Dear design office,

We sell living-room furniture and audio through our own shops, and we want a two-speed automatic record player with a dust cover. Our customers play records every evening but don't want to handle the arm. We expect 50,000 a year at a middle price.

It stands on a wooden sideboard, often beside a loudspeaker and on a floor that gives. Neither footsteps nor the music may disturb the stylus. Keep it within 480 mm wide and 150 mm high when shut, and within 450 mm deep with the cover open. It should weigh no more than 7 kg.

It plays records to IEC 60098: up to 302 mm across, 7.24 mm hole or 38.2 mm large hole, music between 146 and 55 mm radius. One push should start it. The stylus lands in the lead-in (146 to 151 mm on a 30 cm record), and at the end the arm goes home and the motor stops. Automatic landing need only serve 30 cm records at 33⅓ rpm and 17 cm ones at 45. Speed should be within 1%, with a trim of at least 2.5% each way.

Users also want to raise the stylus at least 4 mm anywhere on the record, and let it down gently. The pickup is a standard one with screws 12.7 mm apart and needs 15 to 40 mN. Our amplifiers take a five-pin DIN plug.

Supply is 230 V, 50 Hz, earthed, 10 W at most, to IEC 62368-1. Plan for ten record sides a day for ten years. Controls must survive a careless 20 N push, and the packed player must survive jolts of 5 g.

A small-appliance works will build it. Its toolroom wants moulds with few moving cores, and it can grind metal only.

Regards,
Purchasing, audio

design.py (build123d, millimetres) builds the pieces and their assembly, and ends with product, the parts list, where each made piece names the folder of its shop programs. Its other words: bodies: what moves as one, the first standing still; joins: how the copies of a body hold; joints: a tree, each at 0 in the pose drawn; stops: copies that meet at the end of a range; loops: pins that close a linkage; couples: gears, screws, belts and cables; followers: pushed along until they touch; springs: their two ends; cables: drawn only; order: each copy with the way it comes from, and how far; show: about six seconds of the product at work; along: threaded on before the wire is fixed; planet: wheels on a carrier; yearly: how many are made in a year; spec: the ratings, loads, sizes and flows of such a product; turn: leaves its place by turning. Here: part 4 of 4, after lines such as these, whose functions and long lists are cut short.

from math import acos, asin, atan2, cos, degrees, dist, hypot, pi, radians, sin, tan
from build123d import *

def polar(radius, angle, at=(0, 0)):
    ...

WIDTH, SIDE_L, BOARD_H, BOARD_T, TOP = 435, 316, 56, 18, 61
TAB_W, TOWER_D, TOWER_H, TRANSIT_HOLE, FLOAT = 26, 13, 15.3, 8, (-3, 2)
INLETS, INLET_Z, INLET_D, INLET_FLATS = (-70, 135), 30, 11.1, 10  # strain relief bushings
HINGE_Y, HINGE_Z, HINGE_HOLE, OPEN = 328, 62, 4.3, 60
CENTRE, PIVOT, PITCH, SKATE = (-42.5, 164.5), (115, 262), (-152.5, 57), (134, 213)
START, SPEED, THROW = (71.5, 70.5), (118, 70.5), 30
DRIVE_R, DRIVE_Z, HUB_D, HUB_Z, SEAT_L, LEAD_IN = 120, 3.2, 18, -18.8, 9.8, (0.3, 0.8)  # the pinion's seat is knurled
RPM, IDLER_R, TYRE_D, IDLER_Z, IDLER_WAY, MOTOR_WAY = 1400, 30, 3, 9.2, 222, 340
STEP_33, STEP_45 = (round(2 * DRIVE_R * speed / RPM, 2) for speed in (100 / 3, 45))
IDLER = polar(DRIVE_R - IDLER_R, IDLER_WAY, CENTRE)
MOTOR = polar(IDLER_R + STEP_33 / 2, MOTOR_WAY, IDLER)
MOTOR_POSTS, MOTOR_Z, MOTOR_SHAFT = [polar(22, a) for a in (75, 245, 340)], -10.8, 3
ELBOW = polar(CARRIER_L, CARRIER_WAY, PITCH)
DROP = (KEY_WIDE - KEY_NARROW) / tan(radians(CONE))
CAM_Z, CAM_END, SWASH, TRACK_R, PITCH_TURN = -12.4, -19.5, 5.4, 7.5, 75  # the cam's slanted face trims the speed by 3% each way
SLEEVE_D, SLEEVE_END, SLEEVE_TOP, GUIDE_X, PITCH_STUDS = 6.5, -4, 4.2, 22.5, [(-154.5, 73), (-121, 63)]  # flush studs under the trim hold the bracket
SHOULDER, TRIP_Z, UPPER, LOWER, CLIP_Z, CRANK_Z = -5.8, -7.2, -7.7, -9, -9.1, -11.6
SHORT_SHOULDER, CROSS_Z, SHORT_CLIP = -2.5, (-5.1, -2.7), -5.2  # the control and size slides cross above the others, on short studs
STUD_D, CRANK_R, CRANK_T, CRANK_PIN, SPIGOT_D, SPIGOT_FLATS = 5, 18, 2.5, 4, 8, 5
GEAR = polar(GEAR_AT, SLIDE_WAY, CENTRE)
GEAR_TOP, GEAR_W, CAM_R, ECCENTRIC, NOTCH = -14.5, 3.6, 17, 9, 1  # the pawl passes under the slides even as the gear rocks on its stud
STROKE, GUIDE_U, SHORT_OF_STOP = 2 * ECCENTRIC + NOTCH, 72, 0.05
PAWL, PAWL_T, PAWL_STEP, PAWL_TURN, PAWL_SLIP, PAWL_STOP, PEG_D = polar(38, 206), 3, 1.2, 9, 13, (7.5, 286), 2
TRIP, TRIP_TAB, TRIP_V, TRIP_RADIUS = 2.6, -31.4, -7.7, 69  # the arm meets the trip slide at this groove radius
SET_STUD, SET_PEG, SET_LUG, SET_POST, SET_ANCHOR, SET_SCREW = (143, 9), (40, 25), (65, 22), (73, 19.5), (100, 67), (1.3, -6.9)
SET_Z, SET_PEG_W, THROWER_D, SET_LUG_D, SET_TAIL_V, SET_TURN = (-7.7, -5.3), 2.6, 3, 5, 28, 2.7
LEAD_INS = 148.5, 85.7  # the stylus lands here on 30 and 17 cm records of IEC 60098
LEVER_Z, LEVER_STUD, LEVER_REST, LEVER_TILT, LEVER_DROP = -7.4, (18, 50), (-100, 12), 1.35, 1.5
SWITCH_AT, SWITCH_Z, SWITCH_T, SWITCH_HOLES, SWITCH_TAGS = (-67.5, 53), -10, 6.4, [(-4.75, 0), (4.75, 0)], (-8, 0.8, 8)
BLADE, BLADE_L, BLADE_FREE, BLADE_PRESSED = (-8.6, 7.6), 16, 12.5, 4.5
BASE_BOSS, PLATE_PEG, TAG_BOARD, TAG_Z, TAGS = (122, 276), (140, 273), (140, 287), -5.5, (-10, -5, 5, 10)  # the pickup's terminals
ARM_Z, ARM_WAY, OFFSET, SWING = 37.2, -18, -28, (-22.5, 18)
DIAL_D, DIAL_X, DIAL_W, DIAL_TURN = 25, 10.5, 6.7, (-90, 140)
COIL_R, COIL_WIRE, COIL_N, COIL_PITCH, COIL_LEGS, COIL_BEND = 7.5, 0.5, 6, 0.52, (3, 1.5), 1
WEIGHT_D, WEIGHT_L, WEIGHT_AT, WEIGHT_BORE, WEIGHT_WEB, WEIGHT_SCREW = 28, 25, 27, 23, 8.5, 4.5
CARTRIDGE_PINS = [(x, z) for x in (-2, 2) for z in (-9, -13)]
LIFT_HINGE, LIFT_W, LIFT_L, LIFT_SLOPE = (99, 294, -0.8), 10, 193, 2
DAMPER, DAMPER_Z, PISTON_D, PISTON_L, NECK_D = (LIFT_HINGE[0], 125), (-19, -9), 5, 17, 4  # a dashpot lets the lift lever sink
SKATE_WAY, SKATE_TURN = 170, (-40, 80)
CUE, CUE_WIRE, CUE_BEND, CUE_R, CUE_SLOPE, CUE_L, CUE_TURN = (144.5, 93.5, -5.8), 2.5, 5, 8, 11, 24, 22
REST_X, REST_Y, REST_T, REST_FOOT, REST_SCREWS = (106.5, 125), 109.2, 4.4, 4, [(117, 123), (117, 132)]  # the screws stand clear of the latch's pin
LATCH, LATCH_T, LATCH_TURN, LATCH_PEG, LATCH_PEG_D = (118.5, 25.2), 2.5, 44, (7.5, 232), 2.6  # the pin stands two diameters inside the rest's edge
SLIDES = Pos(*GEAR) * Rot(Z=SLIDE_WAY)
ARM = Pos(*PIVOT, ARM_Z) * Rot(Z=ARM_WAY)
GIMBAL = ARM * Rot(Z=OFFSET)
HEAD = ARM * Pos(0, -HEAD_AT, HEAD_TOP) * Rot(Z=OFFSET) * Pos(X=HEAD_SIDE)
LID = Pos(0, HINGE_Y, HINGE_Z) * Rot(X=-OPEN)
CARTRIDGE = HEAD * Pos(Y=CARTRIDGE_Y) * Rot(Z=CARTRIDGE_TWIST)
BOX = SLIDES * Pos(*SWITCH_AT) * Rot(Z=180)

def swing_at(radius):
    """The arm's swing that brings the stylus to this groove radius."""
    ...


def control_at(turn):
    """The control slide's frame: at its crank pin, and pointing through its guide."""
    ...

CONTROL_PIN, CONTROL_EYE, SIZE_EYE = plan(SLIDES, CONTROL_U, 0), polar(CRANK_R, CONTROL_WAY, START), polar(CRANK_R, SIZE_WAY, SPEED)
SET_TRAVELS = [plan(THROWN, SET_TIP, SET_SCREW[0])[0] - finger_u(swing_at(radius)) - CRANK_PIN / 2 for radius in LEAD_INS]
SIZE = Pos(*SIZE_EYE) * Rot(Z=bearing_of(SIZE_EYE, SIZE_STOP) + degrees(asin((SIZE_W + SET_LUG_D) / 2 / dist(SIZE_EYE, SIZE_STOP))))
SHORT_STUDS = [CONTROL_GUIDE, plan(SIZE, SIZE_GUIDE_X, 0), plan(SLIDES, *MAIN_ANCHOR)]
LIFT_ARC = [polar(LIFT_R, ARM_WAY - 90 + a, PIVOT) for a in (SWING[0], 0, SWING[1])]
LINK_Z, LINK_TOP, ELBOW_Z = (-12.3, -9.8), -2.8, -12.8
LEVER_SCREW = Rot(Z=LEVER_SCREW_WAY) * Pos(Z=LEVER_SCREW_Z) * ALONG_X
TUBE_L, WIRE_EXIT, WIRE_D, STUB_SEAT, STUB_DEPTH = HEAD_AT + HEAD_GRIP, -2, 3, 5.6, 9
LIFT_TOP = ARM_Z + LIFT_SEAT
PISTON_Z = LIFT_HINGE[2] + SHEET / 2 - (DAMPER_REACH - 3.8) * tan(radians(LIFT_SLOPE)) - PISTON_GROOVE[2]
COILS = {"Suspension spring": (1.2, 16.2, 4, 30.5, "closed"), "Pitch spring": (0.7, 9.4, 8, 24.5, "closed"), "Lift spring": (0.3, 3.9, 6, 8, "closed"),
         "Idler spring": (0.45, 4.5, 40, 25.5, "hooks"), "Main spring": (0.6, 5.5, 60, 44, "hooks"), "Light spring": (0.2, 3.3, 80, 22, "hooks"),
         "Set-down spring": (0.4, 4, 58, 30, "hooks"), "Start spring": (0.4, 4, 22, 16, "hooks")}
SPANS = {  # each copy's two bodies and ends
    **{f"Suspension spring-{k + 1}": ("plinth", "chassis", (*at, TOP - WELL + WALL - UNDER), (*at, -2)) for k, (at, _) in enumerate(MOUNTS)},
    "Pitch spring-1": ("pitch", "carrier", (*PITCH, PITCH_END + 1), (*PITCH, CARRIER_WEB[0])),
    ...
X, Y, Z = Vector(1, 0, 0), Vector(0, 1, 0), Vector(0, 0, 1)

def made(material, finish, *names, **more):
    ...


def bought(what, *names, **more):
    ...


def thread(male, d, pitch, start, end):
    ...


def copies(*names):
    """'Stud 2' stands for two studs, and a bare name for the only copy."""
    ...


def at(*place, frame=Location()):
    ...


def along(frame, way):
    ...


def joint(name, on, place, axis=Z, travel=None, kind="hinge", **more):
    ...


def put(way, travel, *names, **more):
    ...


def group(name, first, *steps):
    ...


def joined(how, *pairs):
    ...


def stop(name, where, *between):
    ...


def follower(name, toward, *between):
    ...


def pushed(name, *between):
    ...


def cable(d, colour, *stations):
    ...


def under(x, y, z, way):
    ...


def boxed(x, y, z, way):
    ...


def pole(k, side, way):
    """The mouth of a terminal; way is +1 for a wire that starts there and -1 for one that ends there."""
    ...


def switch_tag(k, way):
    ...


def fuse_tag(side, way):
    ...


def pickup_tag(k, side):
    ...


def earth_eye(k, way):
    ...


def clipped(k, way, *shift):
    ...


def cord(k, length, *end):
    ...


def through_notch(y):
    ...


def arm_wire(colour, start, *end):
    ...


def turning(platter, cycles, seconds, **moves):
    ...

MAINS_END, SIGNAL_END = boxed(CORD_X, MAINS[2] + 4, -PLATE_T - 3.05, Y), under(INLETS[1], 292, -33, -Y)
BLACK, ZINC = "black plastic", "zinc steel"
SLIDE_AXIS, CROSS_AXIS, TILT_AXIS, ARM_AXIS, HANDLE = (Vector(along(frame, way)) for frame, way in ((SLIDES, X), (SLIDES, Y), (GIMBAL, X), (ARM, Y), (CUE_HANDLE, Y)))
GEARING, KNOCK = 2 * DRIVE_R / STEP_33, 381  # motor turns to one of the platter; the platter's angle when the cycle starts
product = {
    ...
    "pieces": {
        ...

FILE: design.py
        **made("free-cutting steel 11SMnPb30", "black paint", "Counterweight", threads=thread(False, 6, 1, (0, 0, 0), (0, 0, WEIGHT_WEB))),
        **made("stainless spring steel 301", "stainless steel", "Cue lever"),
        **made("spring steel", "steel", "Force spring", *COILS),
        **made("spring steel", "blackened steel", "Cue spring", flexible=True),
        **bought("beech dowel 6 x 20", "Dowel", material="beech", finish="beech"),
        **bought("FOOT 20x10", "Foot"),
        **bought("self-adhesive foam pad 6 x 3.5", "Dial pad", material="foam", finish="black rubber"),

        **bought("rubber cord 3 mm, cut to 2 mm", "Lift tip", material="rubber", finish="black rubber"),
        **bought("TAPPING 2.9x13", "Bottom screw", "Board screw", "Rest screw"),
        **bought("TAPPING 2.9x9.5", "Crank screw", "Plate screw", "Cover screw", "Holder screw", finish="nickel"),
        **bought("TAPPING 2.9x8", "Box screw", finish="nickel"),
        **bought("TAPPING 2.9x6.5", "Cue screw"),
        **bought("TAPPING 2.2x13", "Fixing screw"),
        **bought("TAPPING 2.2x6.5", "Tag screw"),
        **bought("slotted cheese head screw ISO 1207 M2.5 x 6", "Cartridge screw", material="steel", finish="nickel", threads=thread(True, 2.5, 0.45, (0, 0, 0), (0, 0, -6))),
        **bought("ISO4032 M2.5", "Cartridge nut"),
        **bought("ISO7045 M4x20", "Hinge screw"),
        **bought("slotted pan head screw ISO 1580 M4 x 8", "Base screw", material="steel", finish="nickel", threads=thread(True, 4, 0.7, (0, 0, 0), (0, 0, -8))),
        **bought("ISO4026 M2.5x3", "Pulley screw"),  # all set screws, the pivot screws and the lift nut have thread lock
        **bought("ISO4026 M2.5x6", "Landing screw"),
        **bought("INSERT M2.5x4", "Landing insert"),
        **bought("ISO4026 M3x8", "Height screw"),
        **bought("ISO4026 M3x6", "Lever screw"),
        **bought("DIN1587 M3", "Lift nut"),
        **bought("set screw with nylon tip M3 x 8, socket 1.5", "Weight screw", material="steel", finish="blackened steel", threads=thread(True, 3, 0.5, (0, 0, 0.75), (0, 0, 8))),
        **bought("set screw with nylon tip M3 x 8, socket 1.5", "Weight screw tip", material="PA6", finish="white plastic"),
        **bought("ISO10511 M4", "Hinge nut", "Transit nut", "Clip nut"),
        **bought("ISO7040 M6", "Shaft nut"),
        **bought("ISO10511 M3", "Earth nut", "Bracket nut"),
        **bought("CLINCH M4", "Clinch nut"),
        **bought("STUD M3x8", "Earth stud", "Bracket stud"),
        **bought("STUD M4x10", "Clip stud"),
        **bought("nylon P-clip 6 mm, 10 wide, M4, black", "Cable clip", material="PA6", finish=BLACK),
        **bought("RIVET 4x2.7", "Rivet"),
        **bought("disc spring DIN 2093 A, 8 x 4.2 x 0.4, 210 N", "Hinge washer", material="spring steel", finish="blackened steel", flexible=True),
        **bought("wave spring washer 3.2 x 5.2 x 0.15, for 3 mm shaft, 15 N", "Latch washer", material="spring steel", finish="blackened steel", flexible=True),
        **bought("wave spring washer 8 x 14 x 0.15, for 8 mm shaft, 25 N", "Wave washer", material="spring steel", finish="steel", flexible=True),
        **bought("large washer ISO7093 M3, 9 x 0.8", "Washer", material="steel", finish=ZINC),
        **bought("large washer ISO7093 M4, 12 x 1", "Transit washer", "Pitch washer", material="steel", finish=ZINC),
        **bought("large washer ISO7093 M5, 15 x 1.2", "Lever washer", material="steel", finish=ZINC),
        **bought("shim ring 5 x 10 x 0.5, DIN 988", "Shim", material="steel", finish="steel"),
        **bought("slotted spring pin ISO 8752 1.5 x 8", "Cross pin", material="spring steel", finish="steel"),
        **bought("DIN6799 4", "Stud clip", "Motor clip"),
        **bought("DIN6799 2.3", "Idler clip", "Lift clip"),
        **bought("DIN6799 3.2", "Piston clip"),
        **bought("DIN6799 9", "Platter clip"),
        **bought("precision ground shaft 4 g6 x 36", "Arm shaft", material="steel", finish="steel"),
        **bought("ISO2338 2.5x24", "Finger lift", finish="steel"),
        **bought("round head grooved pin ISO 8746 3 x 6", "Grooved pin", material="steel", finish="blackened steel"),
        **bought("round head grooved pin ISO 8746 2.5 x 5", "Spring post", material="steel", finish="steel"),
        **bought("BEARING 684", "Bearing outer ring", "Bearing inner ring"),
        **bought("miniature ball bearing 682, 2 x 5 x 1.5", "Pivot outer ring", "Pivot inner ring", material="bearing steel 100Cr6", finish="steel"),
        **bought("thrust ball bearing 51100", "Thrust bearing", "Thrust race", material="steel", finish="steel"),
        **bought("sintered bronze bush 10 x 14 x 10", "Platter bush", material="sintered bronze", finish="bronze"),
        **bought("sintered bronze bush 3 x 6 x 6", "Idler bush", material="sintered bronze", finish="bronze"),
        **bought("rubber grommet 8 x 5", "Grommet", material="rubber", finish="black rubber"),
        **bought("four-pole phono motor 230 V 8 W 1400 rpm with thermal fuse", "Motor", material="steel", finish=ZINC, grams=380),
        **bought("four-pole phono motor 230 V 8 W 1400 rpm with thermal fuse", "Motor rotor", material="steel", finish="steel", grams=60),
        **bought("subminiature microswitch with lever, 20 x 10, 5 A 250 V, solder", "Switch", material="PBT", finish=BLACK),
        **bought("subminiature microswitch with lever, 20 x 10, 5 A 250 V, solder", "Switch blade", material="stainless steel 304", finish="stainless steel"),
        **bought("X2 suppression capacitor 10 nF 275 V, pitch 15", "Capacitor", material="PP", finish="yellow plastic", grams=1.5),
        **bought("four-way solder tag board 25 x 8", "Tag board", material="phenolic laminate", finish="brown plastic", grams=1),
        **bought("four-pole screw terminal strip 450 V 24 A", "Terminal strip", material="PA6", finish="white plastic"),
        **bought("covered fuse holder 250 V with a 5 x 20 fuse, T 100 mA", "Fuse holder", material="PA6", finish=BLACK, grams=4),
        **bought("solder tag M3", "Earth tag", material="brass", finish="brass"),
        **bought("strain relief bushing for a 6 mm cord", "Cord bushing", material="PA6", finish=BLACK),
        **bought("earthed mains plug CEE 7/7 10 A 250 V", "Mains plug", material="PVC", finish=BLACK),
        **bought("five-pin DIN audio plug", "Signal plug", material="PVC", finish=BLACK),
        **bought("stereo magnetic cartridge, half-inch mount", "Cartridge", material="ABS", finish=BLACK, grams=5),
        **bought("12 inch record", "Record", material="PVC", finish="#1d4f9e plastic", prop=True),
    },
    "bodies": {name: copies(*members) for name, members in {
        "plinth": ["Front board"],
        "cover": ["Cover", "Hinge arm 2"],
        # the transit screws are drawn down for play; for transport they are screwed up until they clamp the chassis
        "chassis": ["Chassis", "Trim", "Spring cap 3", "Clinch nut 3", "Transit screw 2", "Transit washer 2", "Transit nut 2", "Stud 4", "Short stud 3", "Gear stud", "Bearing bracket", "Rivet 2",
                    "Main shaft", "Shaft nut", "Thrust bearing", "Platter clip", "Spindle", "Motor", "Grommet 3", "Motor clip 3", "Pitch bracket", "Bracket stud 2", "Bracket nut 2", "Spring post-1",
                    "Control block", "Wave washer 2", "Cue spring", "Cue screw 2", "Lever washer 2", "Shim 4", "Stud clip 7",
                    "Switch plate", "Box screw 2", "Switch cover", "Cover screw", "Switch", "Capacitor", "Terminal strip", "Fuse holder", "Fixing screw 3",
                    "Earth stud 2", "Earth tag 2", "Earth nut 2", "Clip stud 2", "Cable clip 2", "Clip nut 2", "Terminal plate", "Plate screw", "Spring post-4", "Tag board", "Tag screw",
                    "Arm base", "Base screw", "Bearing outer ring 2", "Arm rest", "Rest screw 2", "Grooved pin-2", "Latch washer", "Idler spring", "Main spring", "Set-down spring",
                    "Start spring", "Spring post-7"],
        "platter": ["Platter", "Platter bush 2", "Pinion", "Thrust race", "Mat", "Record"],
        "motor": ["Motor rotor", "Pulley", "Pulley screw"],
        "pitch": ["Pitch shaft", "Pitch knob", "Pitch washer", "Pitch spring"],
        "pitch cam": ["Pitch cam"],
        "carrier": ["Idler carrier", "Height screw", "Pivot pin"],
        "link": ["Idler link", "Idler stud", "Idler clip"],
        "idler": ["Idler wheel", "Idler tyre", "Idler bush"],
        "start": ["Control lever-1", "Start crank", "Spring post-6", "Washer-1", "Crank screw-1"],
        "speed": ["Control lever-2", "Speed crank", "Washer-2", "Crank screw-2"],
        "skate": ["Skate dial", "Skate knob", "Crank", "Spring post-2", "Washer-3", "Crank screw-3", "Light spring"],
        "speed bar": ["Speed bar"],
        "control slide": ["Control slide"],
        "size slide": ["Size slide"],
        "set-down": ["Set-down slide", "Landing insert", "Landing screw", "Spring post-5"],
        "trip": ["Trip slide"],
        "main slide": ["Main slide"],
        "cycle": ["Cam gear", "Grooved pin-1"],
        "trip plate": ["Trip plate"],
        "pawl": ["Pawl"],
        "switch lever": ["Switch lever"],
        "switch": ["Switch blade"],
        "swing": ["Gimbal", "Arm shaft", "Bearing inner ring 2", "Arm lever", "Lever screw", "Spring post-3", "Pivot screw", "Dial screw", "Pivot inner ring 2", "Dial pad"],
        "tilt": ["Pivot block", "Pivot outer ring 2", "Arm tube", "Weight stub", "Cross pin", "Headshell", "Finger lift", "Cartridge holder", "Cartridge", "Cartridge screw 2", "Cartridge nut 2",
                 "Force spring"],
        "balance": ["Counterweight", "Weight screw", "Weight screw tip"],
        "force": ["Force dial"],
        "lift pin": ["Lift pin", "Lift nut", "Lift tip", "Lift clip", "Lift spring"],
        "lift lever": ["Lift lever"],
        "piston": ["Piston", "Piston clip"],
        "cue": ["Cue lever", "Cue grip"],
        "latch": ["Latch"]}.items()},
    "joins": [  # the grooved pins are pressed in to a gauge
        *joined("glue", ("Side board 2", "Front board"), ("Dowel 4", "Front board"), ("Foot 4", "Bottom"), ("Trim", "Chassis"),
                ("Cue grip", "Cue lever"), ("Headshell", "Arm tube"), ("Skate knob", "Skate dial"), ("Dial pad", "Gimbal"), ("Lift tip", "Lift pin"),
                ("Lift nut", "Lift pin")),  # thread lock, once the lift is set
        *joined("press", ("Clinch nut 3", "Chassis"), ("Earth stud 2", "Chassis"), ("Clip stud 2", "Chassis"), ("Bracket stud 2", "Chassis"), ("Spring cap 3", "Chassis"),
                ("Platter bush 2", "Platter"), ("Pinion", "Platter"), ("Idler bush", "Idler wheel"), ("Idler stud", "Idler link"), ("Pivot pin", "Idler carrier"), ("Pitch knob", "Pitch shaft"),
                ("Grooved pin-1", "Cam gear"), ("Grooved pin-2", "Arm rest"), ("Landing insert", "Set-down slide"),
                *[(f"Spring post-{k + 1}", piece) for k, piece in enumerate(("Pitch bracket", "Crank", "Arm lever", "Terminal plate", "Set-down slide", "Start crank", "Control block"))],
                ("Bearing outer ring 2", "Arm base"), ("Pivot outer ring 2", "Pivot block"), ("Arm shaft", "Gimbal"), ("Cross pin", "Weight stub"), ("Arm tube", "Pivot block"),
                ("Weight stub", "Arm tube"), ("Finger lift", "Cartridge holder")),
        *joined("stake", ("Stud 4", "Chassis"), ("Short stud 3", "Chassis"), ("Gear stud", "Chassis")),
        *joined("snap", ("Cord bushing 2", "Deck"), ("Grommet 3", "Chassis"), ("Motor clip 3", "Motor"), ("Platter clip", "Main shaft"), ("Idler clip", "Idler stud"), ("Lift clip", "Lift pin"),
                ("Piston clip", "Piston"), *zip(copies("Stud clip 7"), copies("Stud 4", "Short stud 2", "Gear stud"))),
        *joined("solder", ("Capacitor", "Switch")),
        *joined("rests", ("Cover", "Hinge arm-1"), ("Cover", "Hinge arm-2"), ("Adapter", "Holder"), ("Long spindle", "Holder"), ("Spindle", "Main shaft"), ("Mat", "Platter"), ("Record", "Mat")),
        *joined("overmould", ("Idler tyre", "Idler wheel")),
    ],
    "joints": [
        joint("cover", "plinth", (0, HINGE_Y, HINGE_Z), -X, (-OPEN, 5), holds_by=copies("Hinge washer", "Hinge arm")),
        joint("chassis", "plinth", at(*CENTRE), Z, FLOAT, "slide"),  # it also sways and rocks on its springs
        joint("motor", "chassis", at(*MOTOR)),
        joint("platter", "chassis", at(*CENTRE), -Z),
        joint("pitch", "chassis", at(*PITCH), Z, (-PITCH_TURN, PITCH_TURN), holds_by=copies("Pitch knob", "Pitch bracket")),
        joint("pitch cam", "pitch", at(*PITCH, CAM_Z), Z, (-DROP, 0), "slide"),
        joint("carrier", "chassis", at(*PITCH, CAM_Z), Z, {"slide": (-DROP - 0.7, 0.7), "turn": (-2, 4)}, "turn-slide"),
        joint("link", "carrier", at(*ELBOW, ELBOW_Z), Z, (-5, 5)),
        joint("idler", "link", at(*IDLER, IDLER_Z), -Z),
        joint("speed", "chassis", at(*SPEED), Z, (0, THROW), holds_by=copies("Wave washer-1", "Speed crank")),
        joint("speed bar", "speed", at(SPEED[0], SPEED[1] - CRANK_R, LOWER), Z, (-THROW, 0)),
        joint("size slide", "speed", at(*SIZE_EYE, CROSS_Z[0]), Z, (-THROW - 3, 1)),
        joint("start", "chassis", at(*START), Z, (-THROW, THROW), holds_by="hand"),  # left is start and right is stop
        joint("control slide", "start", at(*CONTROL_EYE, CROSS_Z[0]), Z, (-THROW - 3, THROW + 3)),
        # the cam gear has no drive of its own: the pinion turns it once, at 26 to 94, when the pawl has knocked it into mesh
        joint("cycle", "chassis", at(*GEAR, GEAR_TOP), after={"swing": SWING[1]}),
        joint("main slide", "chassis", at(*GEAR, LOWER), SLIDE_AXIS, (0, STROKE), "slide"),
        joint("trip", "chassis", at(*GEAR, TRIP_Z), SLIDE_AXIS, (-TRIP - 0.2, 0), "slide"),
        joint("trip plate", "cycle", at(*PAWL, GEAR_TOP, frame=SLIDES), Z, (0, PAWL_TURN + PAWL_SLIP)),
        joint("pawl", "trip plate", at(*PAWL, GEAR_TOP + PAWL_STEP, frame=SLIDES), Z, (-PAWL_SLIP, 0)),
        joint("set-down", "chassis", at(*SET_STUD, SET_Z[0], frame=SLIDES), SLIDE_AXIS, {"slide": (-SET_TRAVELS[1], 0), "turn": (0, 5.3)}, "turn-slide", about=tuple(Z),
              after={"swing": swing_at(LEAD_INS[1]), "speed": THROW, "cycle": 100}),
        joint("switch lever", "chassis", at(*LEVER_STUD, LEVER_Z, frame=SLIDES), CROSS_AXIS, {"slide": (-LEVER_DROP, 0), "turn": (-LEVER_TILT, 0)}, "turn-slide", about=tuple(Z)),
        joint("switch", "chassis", at(*BLADE, SWITCH_Z + SWITCH_T / 2, frame=BOX), -Z, (0, 10.5)),
        joint("cue", "chassis", at(*CUE), X, (0, CUE_TURN), holds_by=copies("Cue spring", "Cue lever")),
        joint("lift lever", "chassis", at(*LIFT_HINGE), -X, (0, LIFT_SLOPE)),
        joint("piston", "chassis", at(*DAMPER, PISTON_Z), Z, (0, 5), "slide"),
        # the set-down slide, the hand or the groove swings the arm in; the main slide lifts it and pushes it back by the arm lever's finger
        joint("swing", "chassis", at(*PIVOT), Z, SWING, after={"cue": CUE_TURN}, holds_by="hand"),
        joint("lift pin", "swing", at(*LIFT_ARC[1], LIFT_TOP), Z, (0, 1.4), "slide"),
        joint("tilt", "swing", at(*PIVOT, ARM_Z), -TILT_AXIS, (0, 10)),  # from the record up; with nothing under the stylus it sinks 3 degrees onto the lift nut
        joint("balance", "tilt", at(*PIVOT, ARM_Z), ARM_AXIS, (-1440, 5400), "screw", pitch=1, comes_out=True, holds_by=copies("Weight screw tip", "Weight stub")),
        joint("force", "swing", at(*PIVOT, ARM_Z), TILT_AXIS, DIAL_TURN, holds_by=copies("Dial pad", "Force dial")),
        joint("skate", "chassis", at(*SKATE), Z, SKATE_TURN, holds_by=copies("Wave washer-2", "Crank")),
        joint("latch", "chassis", at(LATCH[0], REST_Y + REST_T, LATCH[1]), -Y, (0, LATCH_TURN), holds_by=copies("Latch washer", "Latch")),
    ],
    "stops": [stop("cover", -OPEN, "Cover", "Front board"), stop("cover", 5, "Cover", "Deck"),
              stop("chassis", FLOAT[0], "Spring cap", "Deck"), stop("chassis", FLOAT[1], "Transit washer", "Deck"),
              *[stop("pitch", side * PITCH_TURN, "Pitch knob", "Pitch bracket") for side in (-1, 1)],
              *[stop("speed", end, "Speed bar", "Pitch bracket") for end in (0, THROW)],
              *[stop("start", side * THROW, "Control slide", "Short stud-1") for side in (-1, 1)],
              *[stop("swing", end, "Lift pin", "Arm base") for end in SWING],
              *[stop("latch", end, "Latch", "Arm rest") for end in (0, LATCH_TURN)],
              *[stop("force", end, "Force dial", "Gimbal") for end in DIAL_TURN],
              *[stop("skate", end, "Skate dial", "Arm base") for end in SKATE_TURN]],
    "loops": [{"between": ["speed bar", "chassis"], "at": at(PITCH[0] + GUIDE_X, PITCH[1], LOWER), "axis": tuple(Z), "type": "slot", "along": tuple(X)},
              *[{"between": [body, "chassis"], "at": at(*stud, CROSS_Z[0]), "axis": tuple(Z), "type": "slot", "along": along(frame, X)}
                for body, stud, frame in (("control slide", SHORT_STUDS[0], control_at(0)), ("size slide", SHORT_STUDS[1], SIZE))]],
    # the ratio is that of 33 1/3 rpm; the idler floats on its link
    "couples": [{"follows": "idler", "drive": "motor", "between": copies("Idler tyre", "Pulley"), "friction": True, "ratio": STEP_33 / 2 / IDLER_R},
                {"follows": "platter", "drive": "idler", "between": copies("Platter", "Idler tyre"), "friction": True, "planet": True, "ratio": IDLER_R / DRIVE_R}],
    "followers": [follower("pitch cam", 1, "Pitch cam", "Speed bar"), follower("carrier.slide", 1, "Height screw", "Pitch cam"),
                  follower("main slide", -1, "Main slide", "Cam gear", "Control slide"), pushed("trip", "Trip slide", "Arm lever", "Control slide", "Cam gear"),
                  pushed("trip plate", "Trip plate", "Trip slide", "Pinion"), pushed("pawl", "Pawl", "Cam gear", "Pinion"),
                  follower("set-down.turn", -1, "Set-down slide", "Control slide", "Main slide"),
                  follower("switch lever.slide", -1, "Switch lever", "Main slide"), follower("switch lever.turn", 1, "Switch lever", "Arm lever", "Stud-4"),
                  follower("switch", -1, "Switch blade", "Switch lever"),
                  follower("carrier.turn", -1, "Idler tyre", "Pulley"), follower("link", -1, "Idler tyre", "Platter"),  # until the switch lever pushes the link back
                  follower("lift lever", -1, "Lift lever", "Cue lever", "Main slide"), follower("piston", -1, "Piston clip", "Lift lever"), follower("lift pin", -1, "Lift tip", "Lift lever"),
                  follower("tilt", -1, "Arm tube", "Lift nut")],

    "springs": [*[{"copy": copy, "from": [first, at(*start)], "to": [last, at(*end)]} for copy, (first, last, start, end) in SPANS.items()],
                {"copy": "Force spring-1", "from": ["tilt", at(DIAL_X - COIL_LEGS[0], 0, COIL_R, frame=GIMBAL)], "to": ["force", at(DIAL_X + DIAL_W, 0, COIL_R, frame=GIMBAL)]}],
    "cables": [  # with no muting switch
        cord(0, 62, ("plinth", (INLETS[0], 295, INLET_Z), -Y), under(-118, 268, -17, -X), *clipped(0, Y), MAINS_END), cord(1, 48, SIGNAL_END),
        cable(2, "brown", MAINS_END, pole(0, 1, -1)), cable(2, "blue", MAINS_END, pole(1, 1, -1)),
        cable(2, "green", MAINS_END, boxed(51, -16, -5, Y), through_notch(-1.9), earth_eye(0, Z)),
        cable(1.6, "brown", pole(0, -1, 1), fuse_tag(1, -X)), cable(1.6, "brown", fuse_tag(-1, -Z), boxed(-11, -22, -15, Y), switch_tag(0, -1)),
        cable(1.6, "black", switch_tag(2, 1), pole(3, -1, -1)), cable(1.6, "blue", pole(1, -1, 1), pole(2, -1, -1)),
        *[cable(1.6, colour, *start, *clipped(1, X, 0, y), under(-140, 168 + y, -15, X), under(-85 + y, 145, -20, -Y), under(MOTOR[0] + x, MOTOR[1] + reach, MOTOR_Z - drop, -Y))
          for colour, start, y, x, reach, drop in (("black", [pole(3, 1, 1), through_notch(1.9)], 1.7, -4, 31, 15), ("blue", [pole(2, 1, 1), through_notch(0)], 0, 4, 31, 15),
                                                   ("green", [earth_eye(0, -Z)], -1.7, 0, 27, 25))],
        *[arm_wire(colour, [("tilt", at(x, 14.5, z, frame=CARTRIDGE), along(CARTRIDGE, Y)), *[("tilt", at(0, y, 0, frame=ARM), ARM_AXIS) for y in (-TUBE_L, -6)]], pickup_tag(k, -1))
          for k, (colour, (x, z)) in enumerate(zip(("white", "blue", "red", "green"), CARTRIDGE_PINS))],
        arm_wire("black", [("tilt", at(0, 2, 0, frame=ARM), -ARM_AXIS)], under(130, 266, -6, X), earth_eye(1, Z)),  # earths the tube, which screens the wires
        *[cable(1.2, "grey", pickup_tag(k, 1), under(149, TAG_BOARD[1] + TAGS[k], -16, -Z), (*SIGNAL_END[:2], Y)) for k in range(4)],
        cable(1.2, "black", earth_eye(1, -Z), (*SIGNAL_END[:2], Y)),
    ],
    "order": [
        {"put": ["Front board-1"]}, put(Y - X, 15, "Dowel-1", "Dowel-2"), put(Y + X, 15, "Dowel-3", "Dowel-4"), put(Y - X, 30, "Side board-1"), put(Y + X, 30, "Side board-2"),
        put(Y, 345, "Deck"), put(X, 15, "Board screw-1"), put(-X, 15, "Board screw-2"), put(Y, 20, "Cord bushing 2"), put(Z, 30, "Suspension spring 3"),
        group("link", ["Idler link"], put(Z, 20, "Idler stud")),
        group("idler", ["Idler carrier"], put(-Z, 15, "Height screw"), put(Z, 20, "@link"), put(Z, 25, "Pivot pin")),
        group("wheel", ["Idler wheel"], put(Z, 10, "Idler tyre"), put(Z, 10, "Idler bush")),  # the tyre is moulded on
        group("motor", ["Motor", "Motor rotor"], put(Z, 15, "Pulley"), put(X, 10, "Pulley screw")),
        group("gear", ["Cam gear"], put(Z, 10, "Trip plate"), put(Z, 10, "Pawl"), put(Z, 10, "Grooved pin-1")),
        group("switch", ["Switch", "Switch blade"], put(CROSS_AXIS, 12, "Capacitor")),
        group("mains", ["Switch plate"], put(-Z, 12, "@switch"), put(-Z, 12, "Terminal strip", "Fuse holder"), put(-Z, 25, "Fixing screw 3")),
        group("terminals", ["Terminal plate"], put(-Z, 10, "Tag board", "Spring post-4"), put(-Z, 10, "Tag screw")),
        group("bracket", ["Pitch bracket"], put(-Z, 10, "Spring post-1")),
        group("controls", ["Control block"], put(-Z, 10, "Spring post-7")),
        group("start", ["Start crank"], put(-Z, 10, "Spring post-6")),
        group("crank", ["Crank"], put(-Z, 10, "Spring post-2")),
        group("arm lever", ["Arm lever"], put(-Z, 10, "Spring post-3")),
        group("set-down", ["Set-down slide"], put(Z, 10, "Spring post-5"), put(-SLIDE_AXIS, 10, "Landing insert"), put(SLIDE_AXIS, 10, "Landing screw")),
        group("rest", ["Arm rest"], put(Y, 10, "Latch"), put(Y, 10, "Latch washer"), put(Y, 10, "Grooved pin-2")),
        group("pickup", ["Cartridge holder"], put(Z, 10, "Cartridge screw 2"), put(-Z, 10, "Cartridge"), put(-Z, 15, "Cartridge nut 2")),
        group("lift pin", ["Lift pin"], put(Z, 10, "Lift nut"), put(-Z, 10, "Lift tip")),
        group("gimbal", ["Gimbal"], put(-Z, 20, "Arm shaft"), put(Z, 40, "@lift pin"), put(-Z, 20, "Lift spring"), put(-X, 10, "Lift clip"), put(Z, 25, "Dial pad")),
        # each bearing is pressed into the bare base by its outer ring, with 300 N at most, while the column's far rim stands on a tube that clears the other bearing;
        # the gimbal's shaft then slides through both by hand, with 20 N at most
        group("base", ["Arm base"], put(Z, 10, "Bearing outer ring-1", "Bearing inner ring-1"), put(-Z, 20, "Bearing outer ring-2", "Bearing inner ring-2"), put(Z, 35, "@gimbal")),
        group("block", ["Pivot block"], put(-ARM_AXIS, 30, "Arm tube"), put(ARM_AXIS, 15, "Weight stub"), put(-Z, 15, "Cross pin"), put(-ARM_AXIS, 15, "Headshell"),
              put(-TILT_AXIS, 10, "Pivot outer ring-1", "Pivot inner ring-1"), put(TILT_AXIS, 10, "Pivot outer ring-2", "Pivot inner ring-2"),
              put(TILT_AXIS, 15, "Force spring"), put(TILT_AXIS, 15, "Force dial"), put(-Z, 25, "@pickup"), put(along(HEAD, X), 20, "Finger lift")),
        group("chassis", ["Chassis"], put(-Z, 15, "Clinch nut 3", "Stud 4", "Short stud 3", "Gear stud", "Spring cap 3"), put(Z, 15, "Earth stud 2", "Clip stud 2", "Bracket stud 2", "Grommet 3"),
              put(Z, 15, "Trim"), put(-Z, 15, "Earth tag 2", "Cable clip 2"), put(-Z, 15, "Earth nut 2", "Clip nut 2"),
              put(-Z, 30, "Bearing bracket", "@controls", "@bracket", "@mains"), put(-Z, 15, "Bracket nut 2"), put(Z, 15, "Rivet 2", "Box screw 2", "@rest", "@base"),
              put(Z, 15, "Rest screw 2", "Base screw"), put(-Z, 25, "Switch cover"), put(-Z, 15, "Cover screw"),
              put(Z, 60, "Main shaft"), put(-Z, 15, "Shaft nut"), put(Z, 55, "Thrust bearing", "Thrust race"),
              put(-Vector(0, *polar(1, CUE_SLOPE + 45)), 50, "Cue lever", turn={"at": at(CUE[0], CUE[1] + 13, CUE[2]), "axis": tuple(X), "angle": 45}),
              put(-Z, 10, "Cue spring"), put(-Z, 10, "Cue screw 2"), put(HANDLE, 30, "Cue grip"),
              {"put": ["Lift lever-1"], "path": [(-10, 0, 0), (0, 0, -30)]}, put(-Z, 30, "Piston"), put(-X, 10, "Piston clip"), put(-Z, 15, "@terminals"), put(-Z, 15, "Plate screw"),
              put(Z, 25, "Control lever 2", "Skate dial"), put(Z, 15, "Skate knob"), put(-Z, 15, "Control slide", "Size slide", "Set-down spring"),
              *[{"put": [f"Stud clip-{k}"], "path": [(-5.5, 0, 0), (0, 0, -20)]} for k in (6, 5)],
              put(-Z, 15, "Wave washer 2", "Speed bar", "Trip slide", "@set-down", "Switch lever"), put(-Z, 20, "Shim-1", "Shim-2", "Lever washer 2"),
              put(-Z, 15, "Shim-3", "Shim-4", "Main slide", "@start", "Speed crank", "@crank"), put(-Z, 15, "Washer 3"), put(-Z, 15, "Crank screw 3"),
              put(-X, 10, "Stud clip 4"), put(-Z, 20, "Main spring", "Start spring"), put(-Z, 20, "@gear"), put(-X, 10, "Stud clip-7"),
              put(-Z, 20, "Pitch cam"), put(-Z, 30, "@idler"), put(-Z, 20, "Pitch spring"), put(-Z, 20, "Pitch washer"), put(-Z, 60, "Pitch shaft"), put(Z, 15, "Pitch knob"),
              put(-Z, 30, "@motor"), put(-X, 10, "Motor clip 3"), put(Z, 25, "@wheel"), put(-X, 10, "Idler clip"), put(-Z, 15, "Idler spring")),
        put(Z, 70, "@chassis"), put(Z, 45, "Transit screw 2"), put(-Z, 15, "Transit washer 2"), put(-Z, 15, "Transit nut 2"),
        group("platter", ["Platter"], put(-Z, 15, "Platter bush-1"), put(Z, 15, "Platter bush-2"), put(-Z, 15, "Pinion")),
        put(Z, 50, "@platter"), put(-X, 15, "Platter clip"), put(Z, 20, "Mat", "Spindle"), put(Z, 20, "Record"),  # the user lays the record on later
        put(Z, 30, "@block"), put(-TILT_AXIS, 25, "Pivot screw"), put(TILT_AXIS, 25, "Dial screw"),
        put(-Z, 15, "@arm lever"), put(along(LEVER_SCREW, Z), 7, "Lever screw"), put(-Z, 15, "Light spring"), put(ARM_AXIS, 25, "Counterweight"),
        put(-Z, 12, "Weight screw", "Weight screw tip"),
        *[step for side, k in ((-X, 1), (X, 2)) for step in (put(side, 10, f"Hinge arm-{k}"), put(side, 10, f"Hinge washer-{k}"), put(side, 10, f"Hinge washer-{k + 2}"),
                                                             put(side, 25, f"Hinge screw-{k}"), put(-side, 15, f"Hinge nut-{k}"))],
        put(Y, 345, "Bottom"), put(-Z, 20, "Bottom screw 5", "Foot 4"), put(along(LID, Z), 30, "Cover"),
        put(Z, 15, "Holder"), put(Z, 15, "Holder screw"), put(Z, 20, "Long spindle"), put(Z, 20, "Adapter"), put(Z, 20, "Mains plug", "Signal plug"),
    ],
    "show": [turning(KNOCK - 140, 0, 1.2, swing=-12), turning(KNOCK, 0, 0.6, start=-THROW), turning(KNOCK, 75, 0.7), turning(KNOCK, 90, 0.15, start=0),
             turning(KNOCK, 158, 0.65, swing=SWING[1]), turning(KNOCK, 200, 0.4), turning(KNOCK, 235, 0.35, swing=swing_at(LEAD_INS[0]), **{"set-down.slide": -SET_TRAVELS[0]}),
             turning(KNOCK, 360, 1.2, **{"set-down.slide": 0}), {"move": {"cover": -OPEN}, "seconds": 1}],
    "spec": {"volts": 230, "watts": 8, "size": [WIDTH, None, None], "grams": 6000},
}
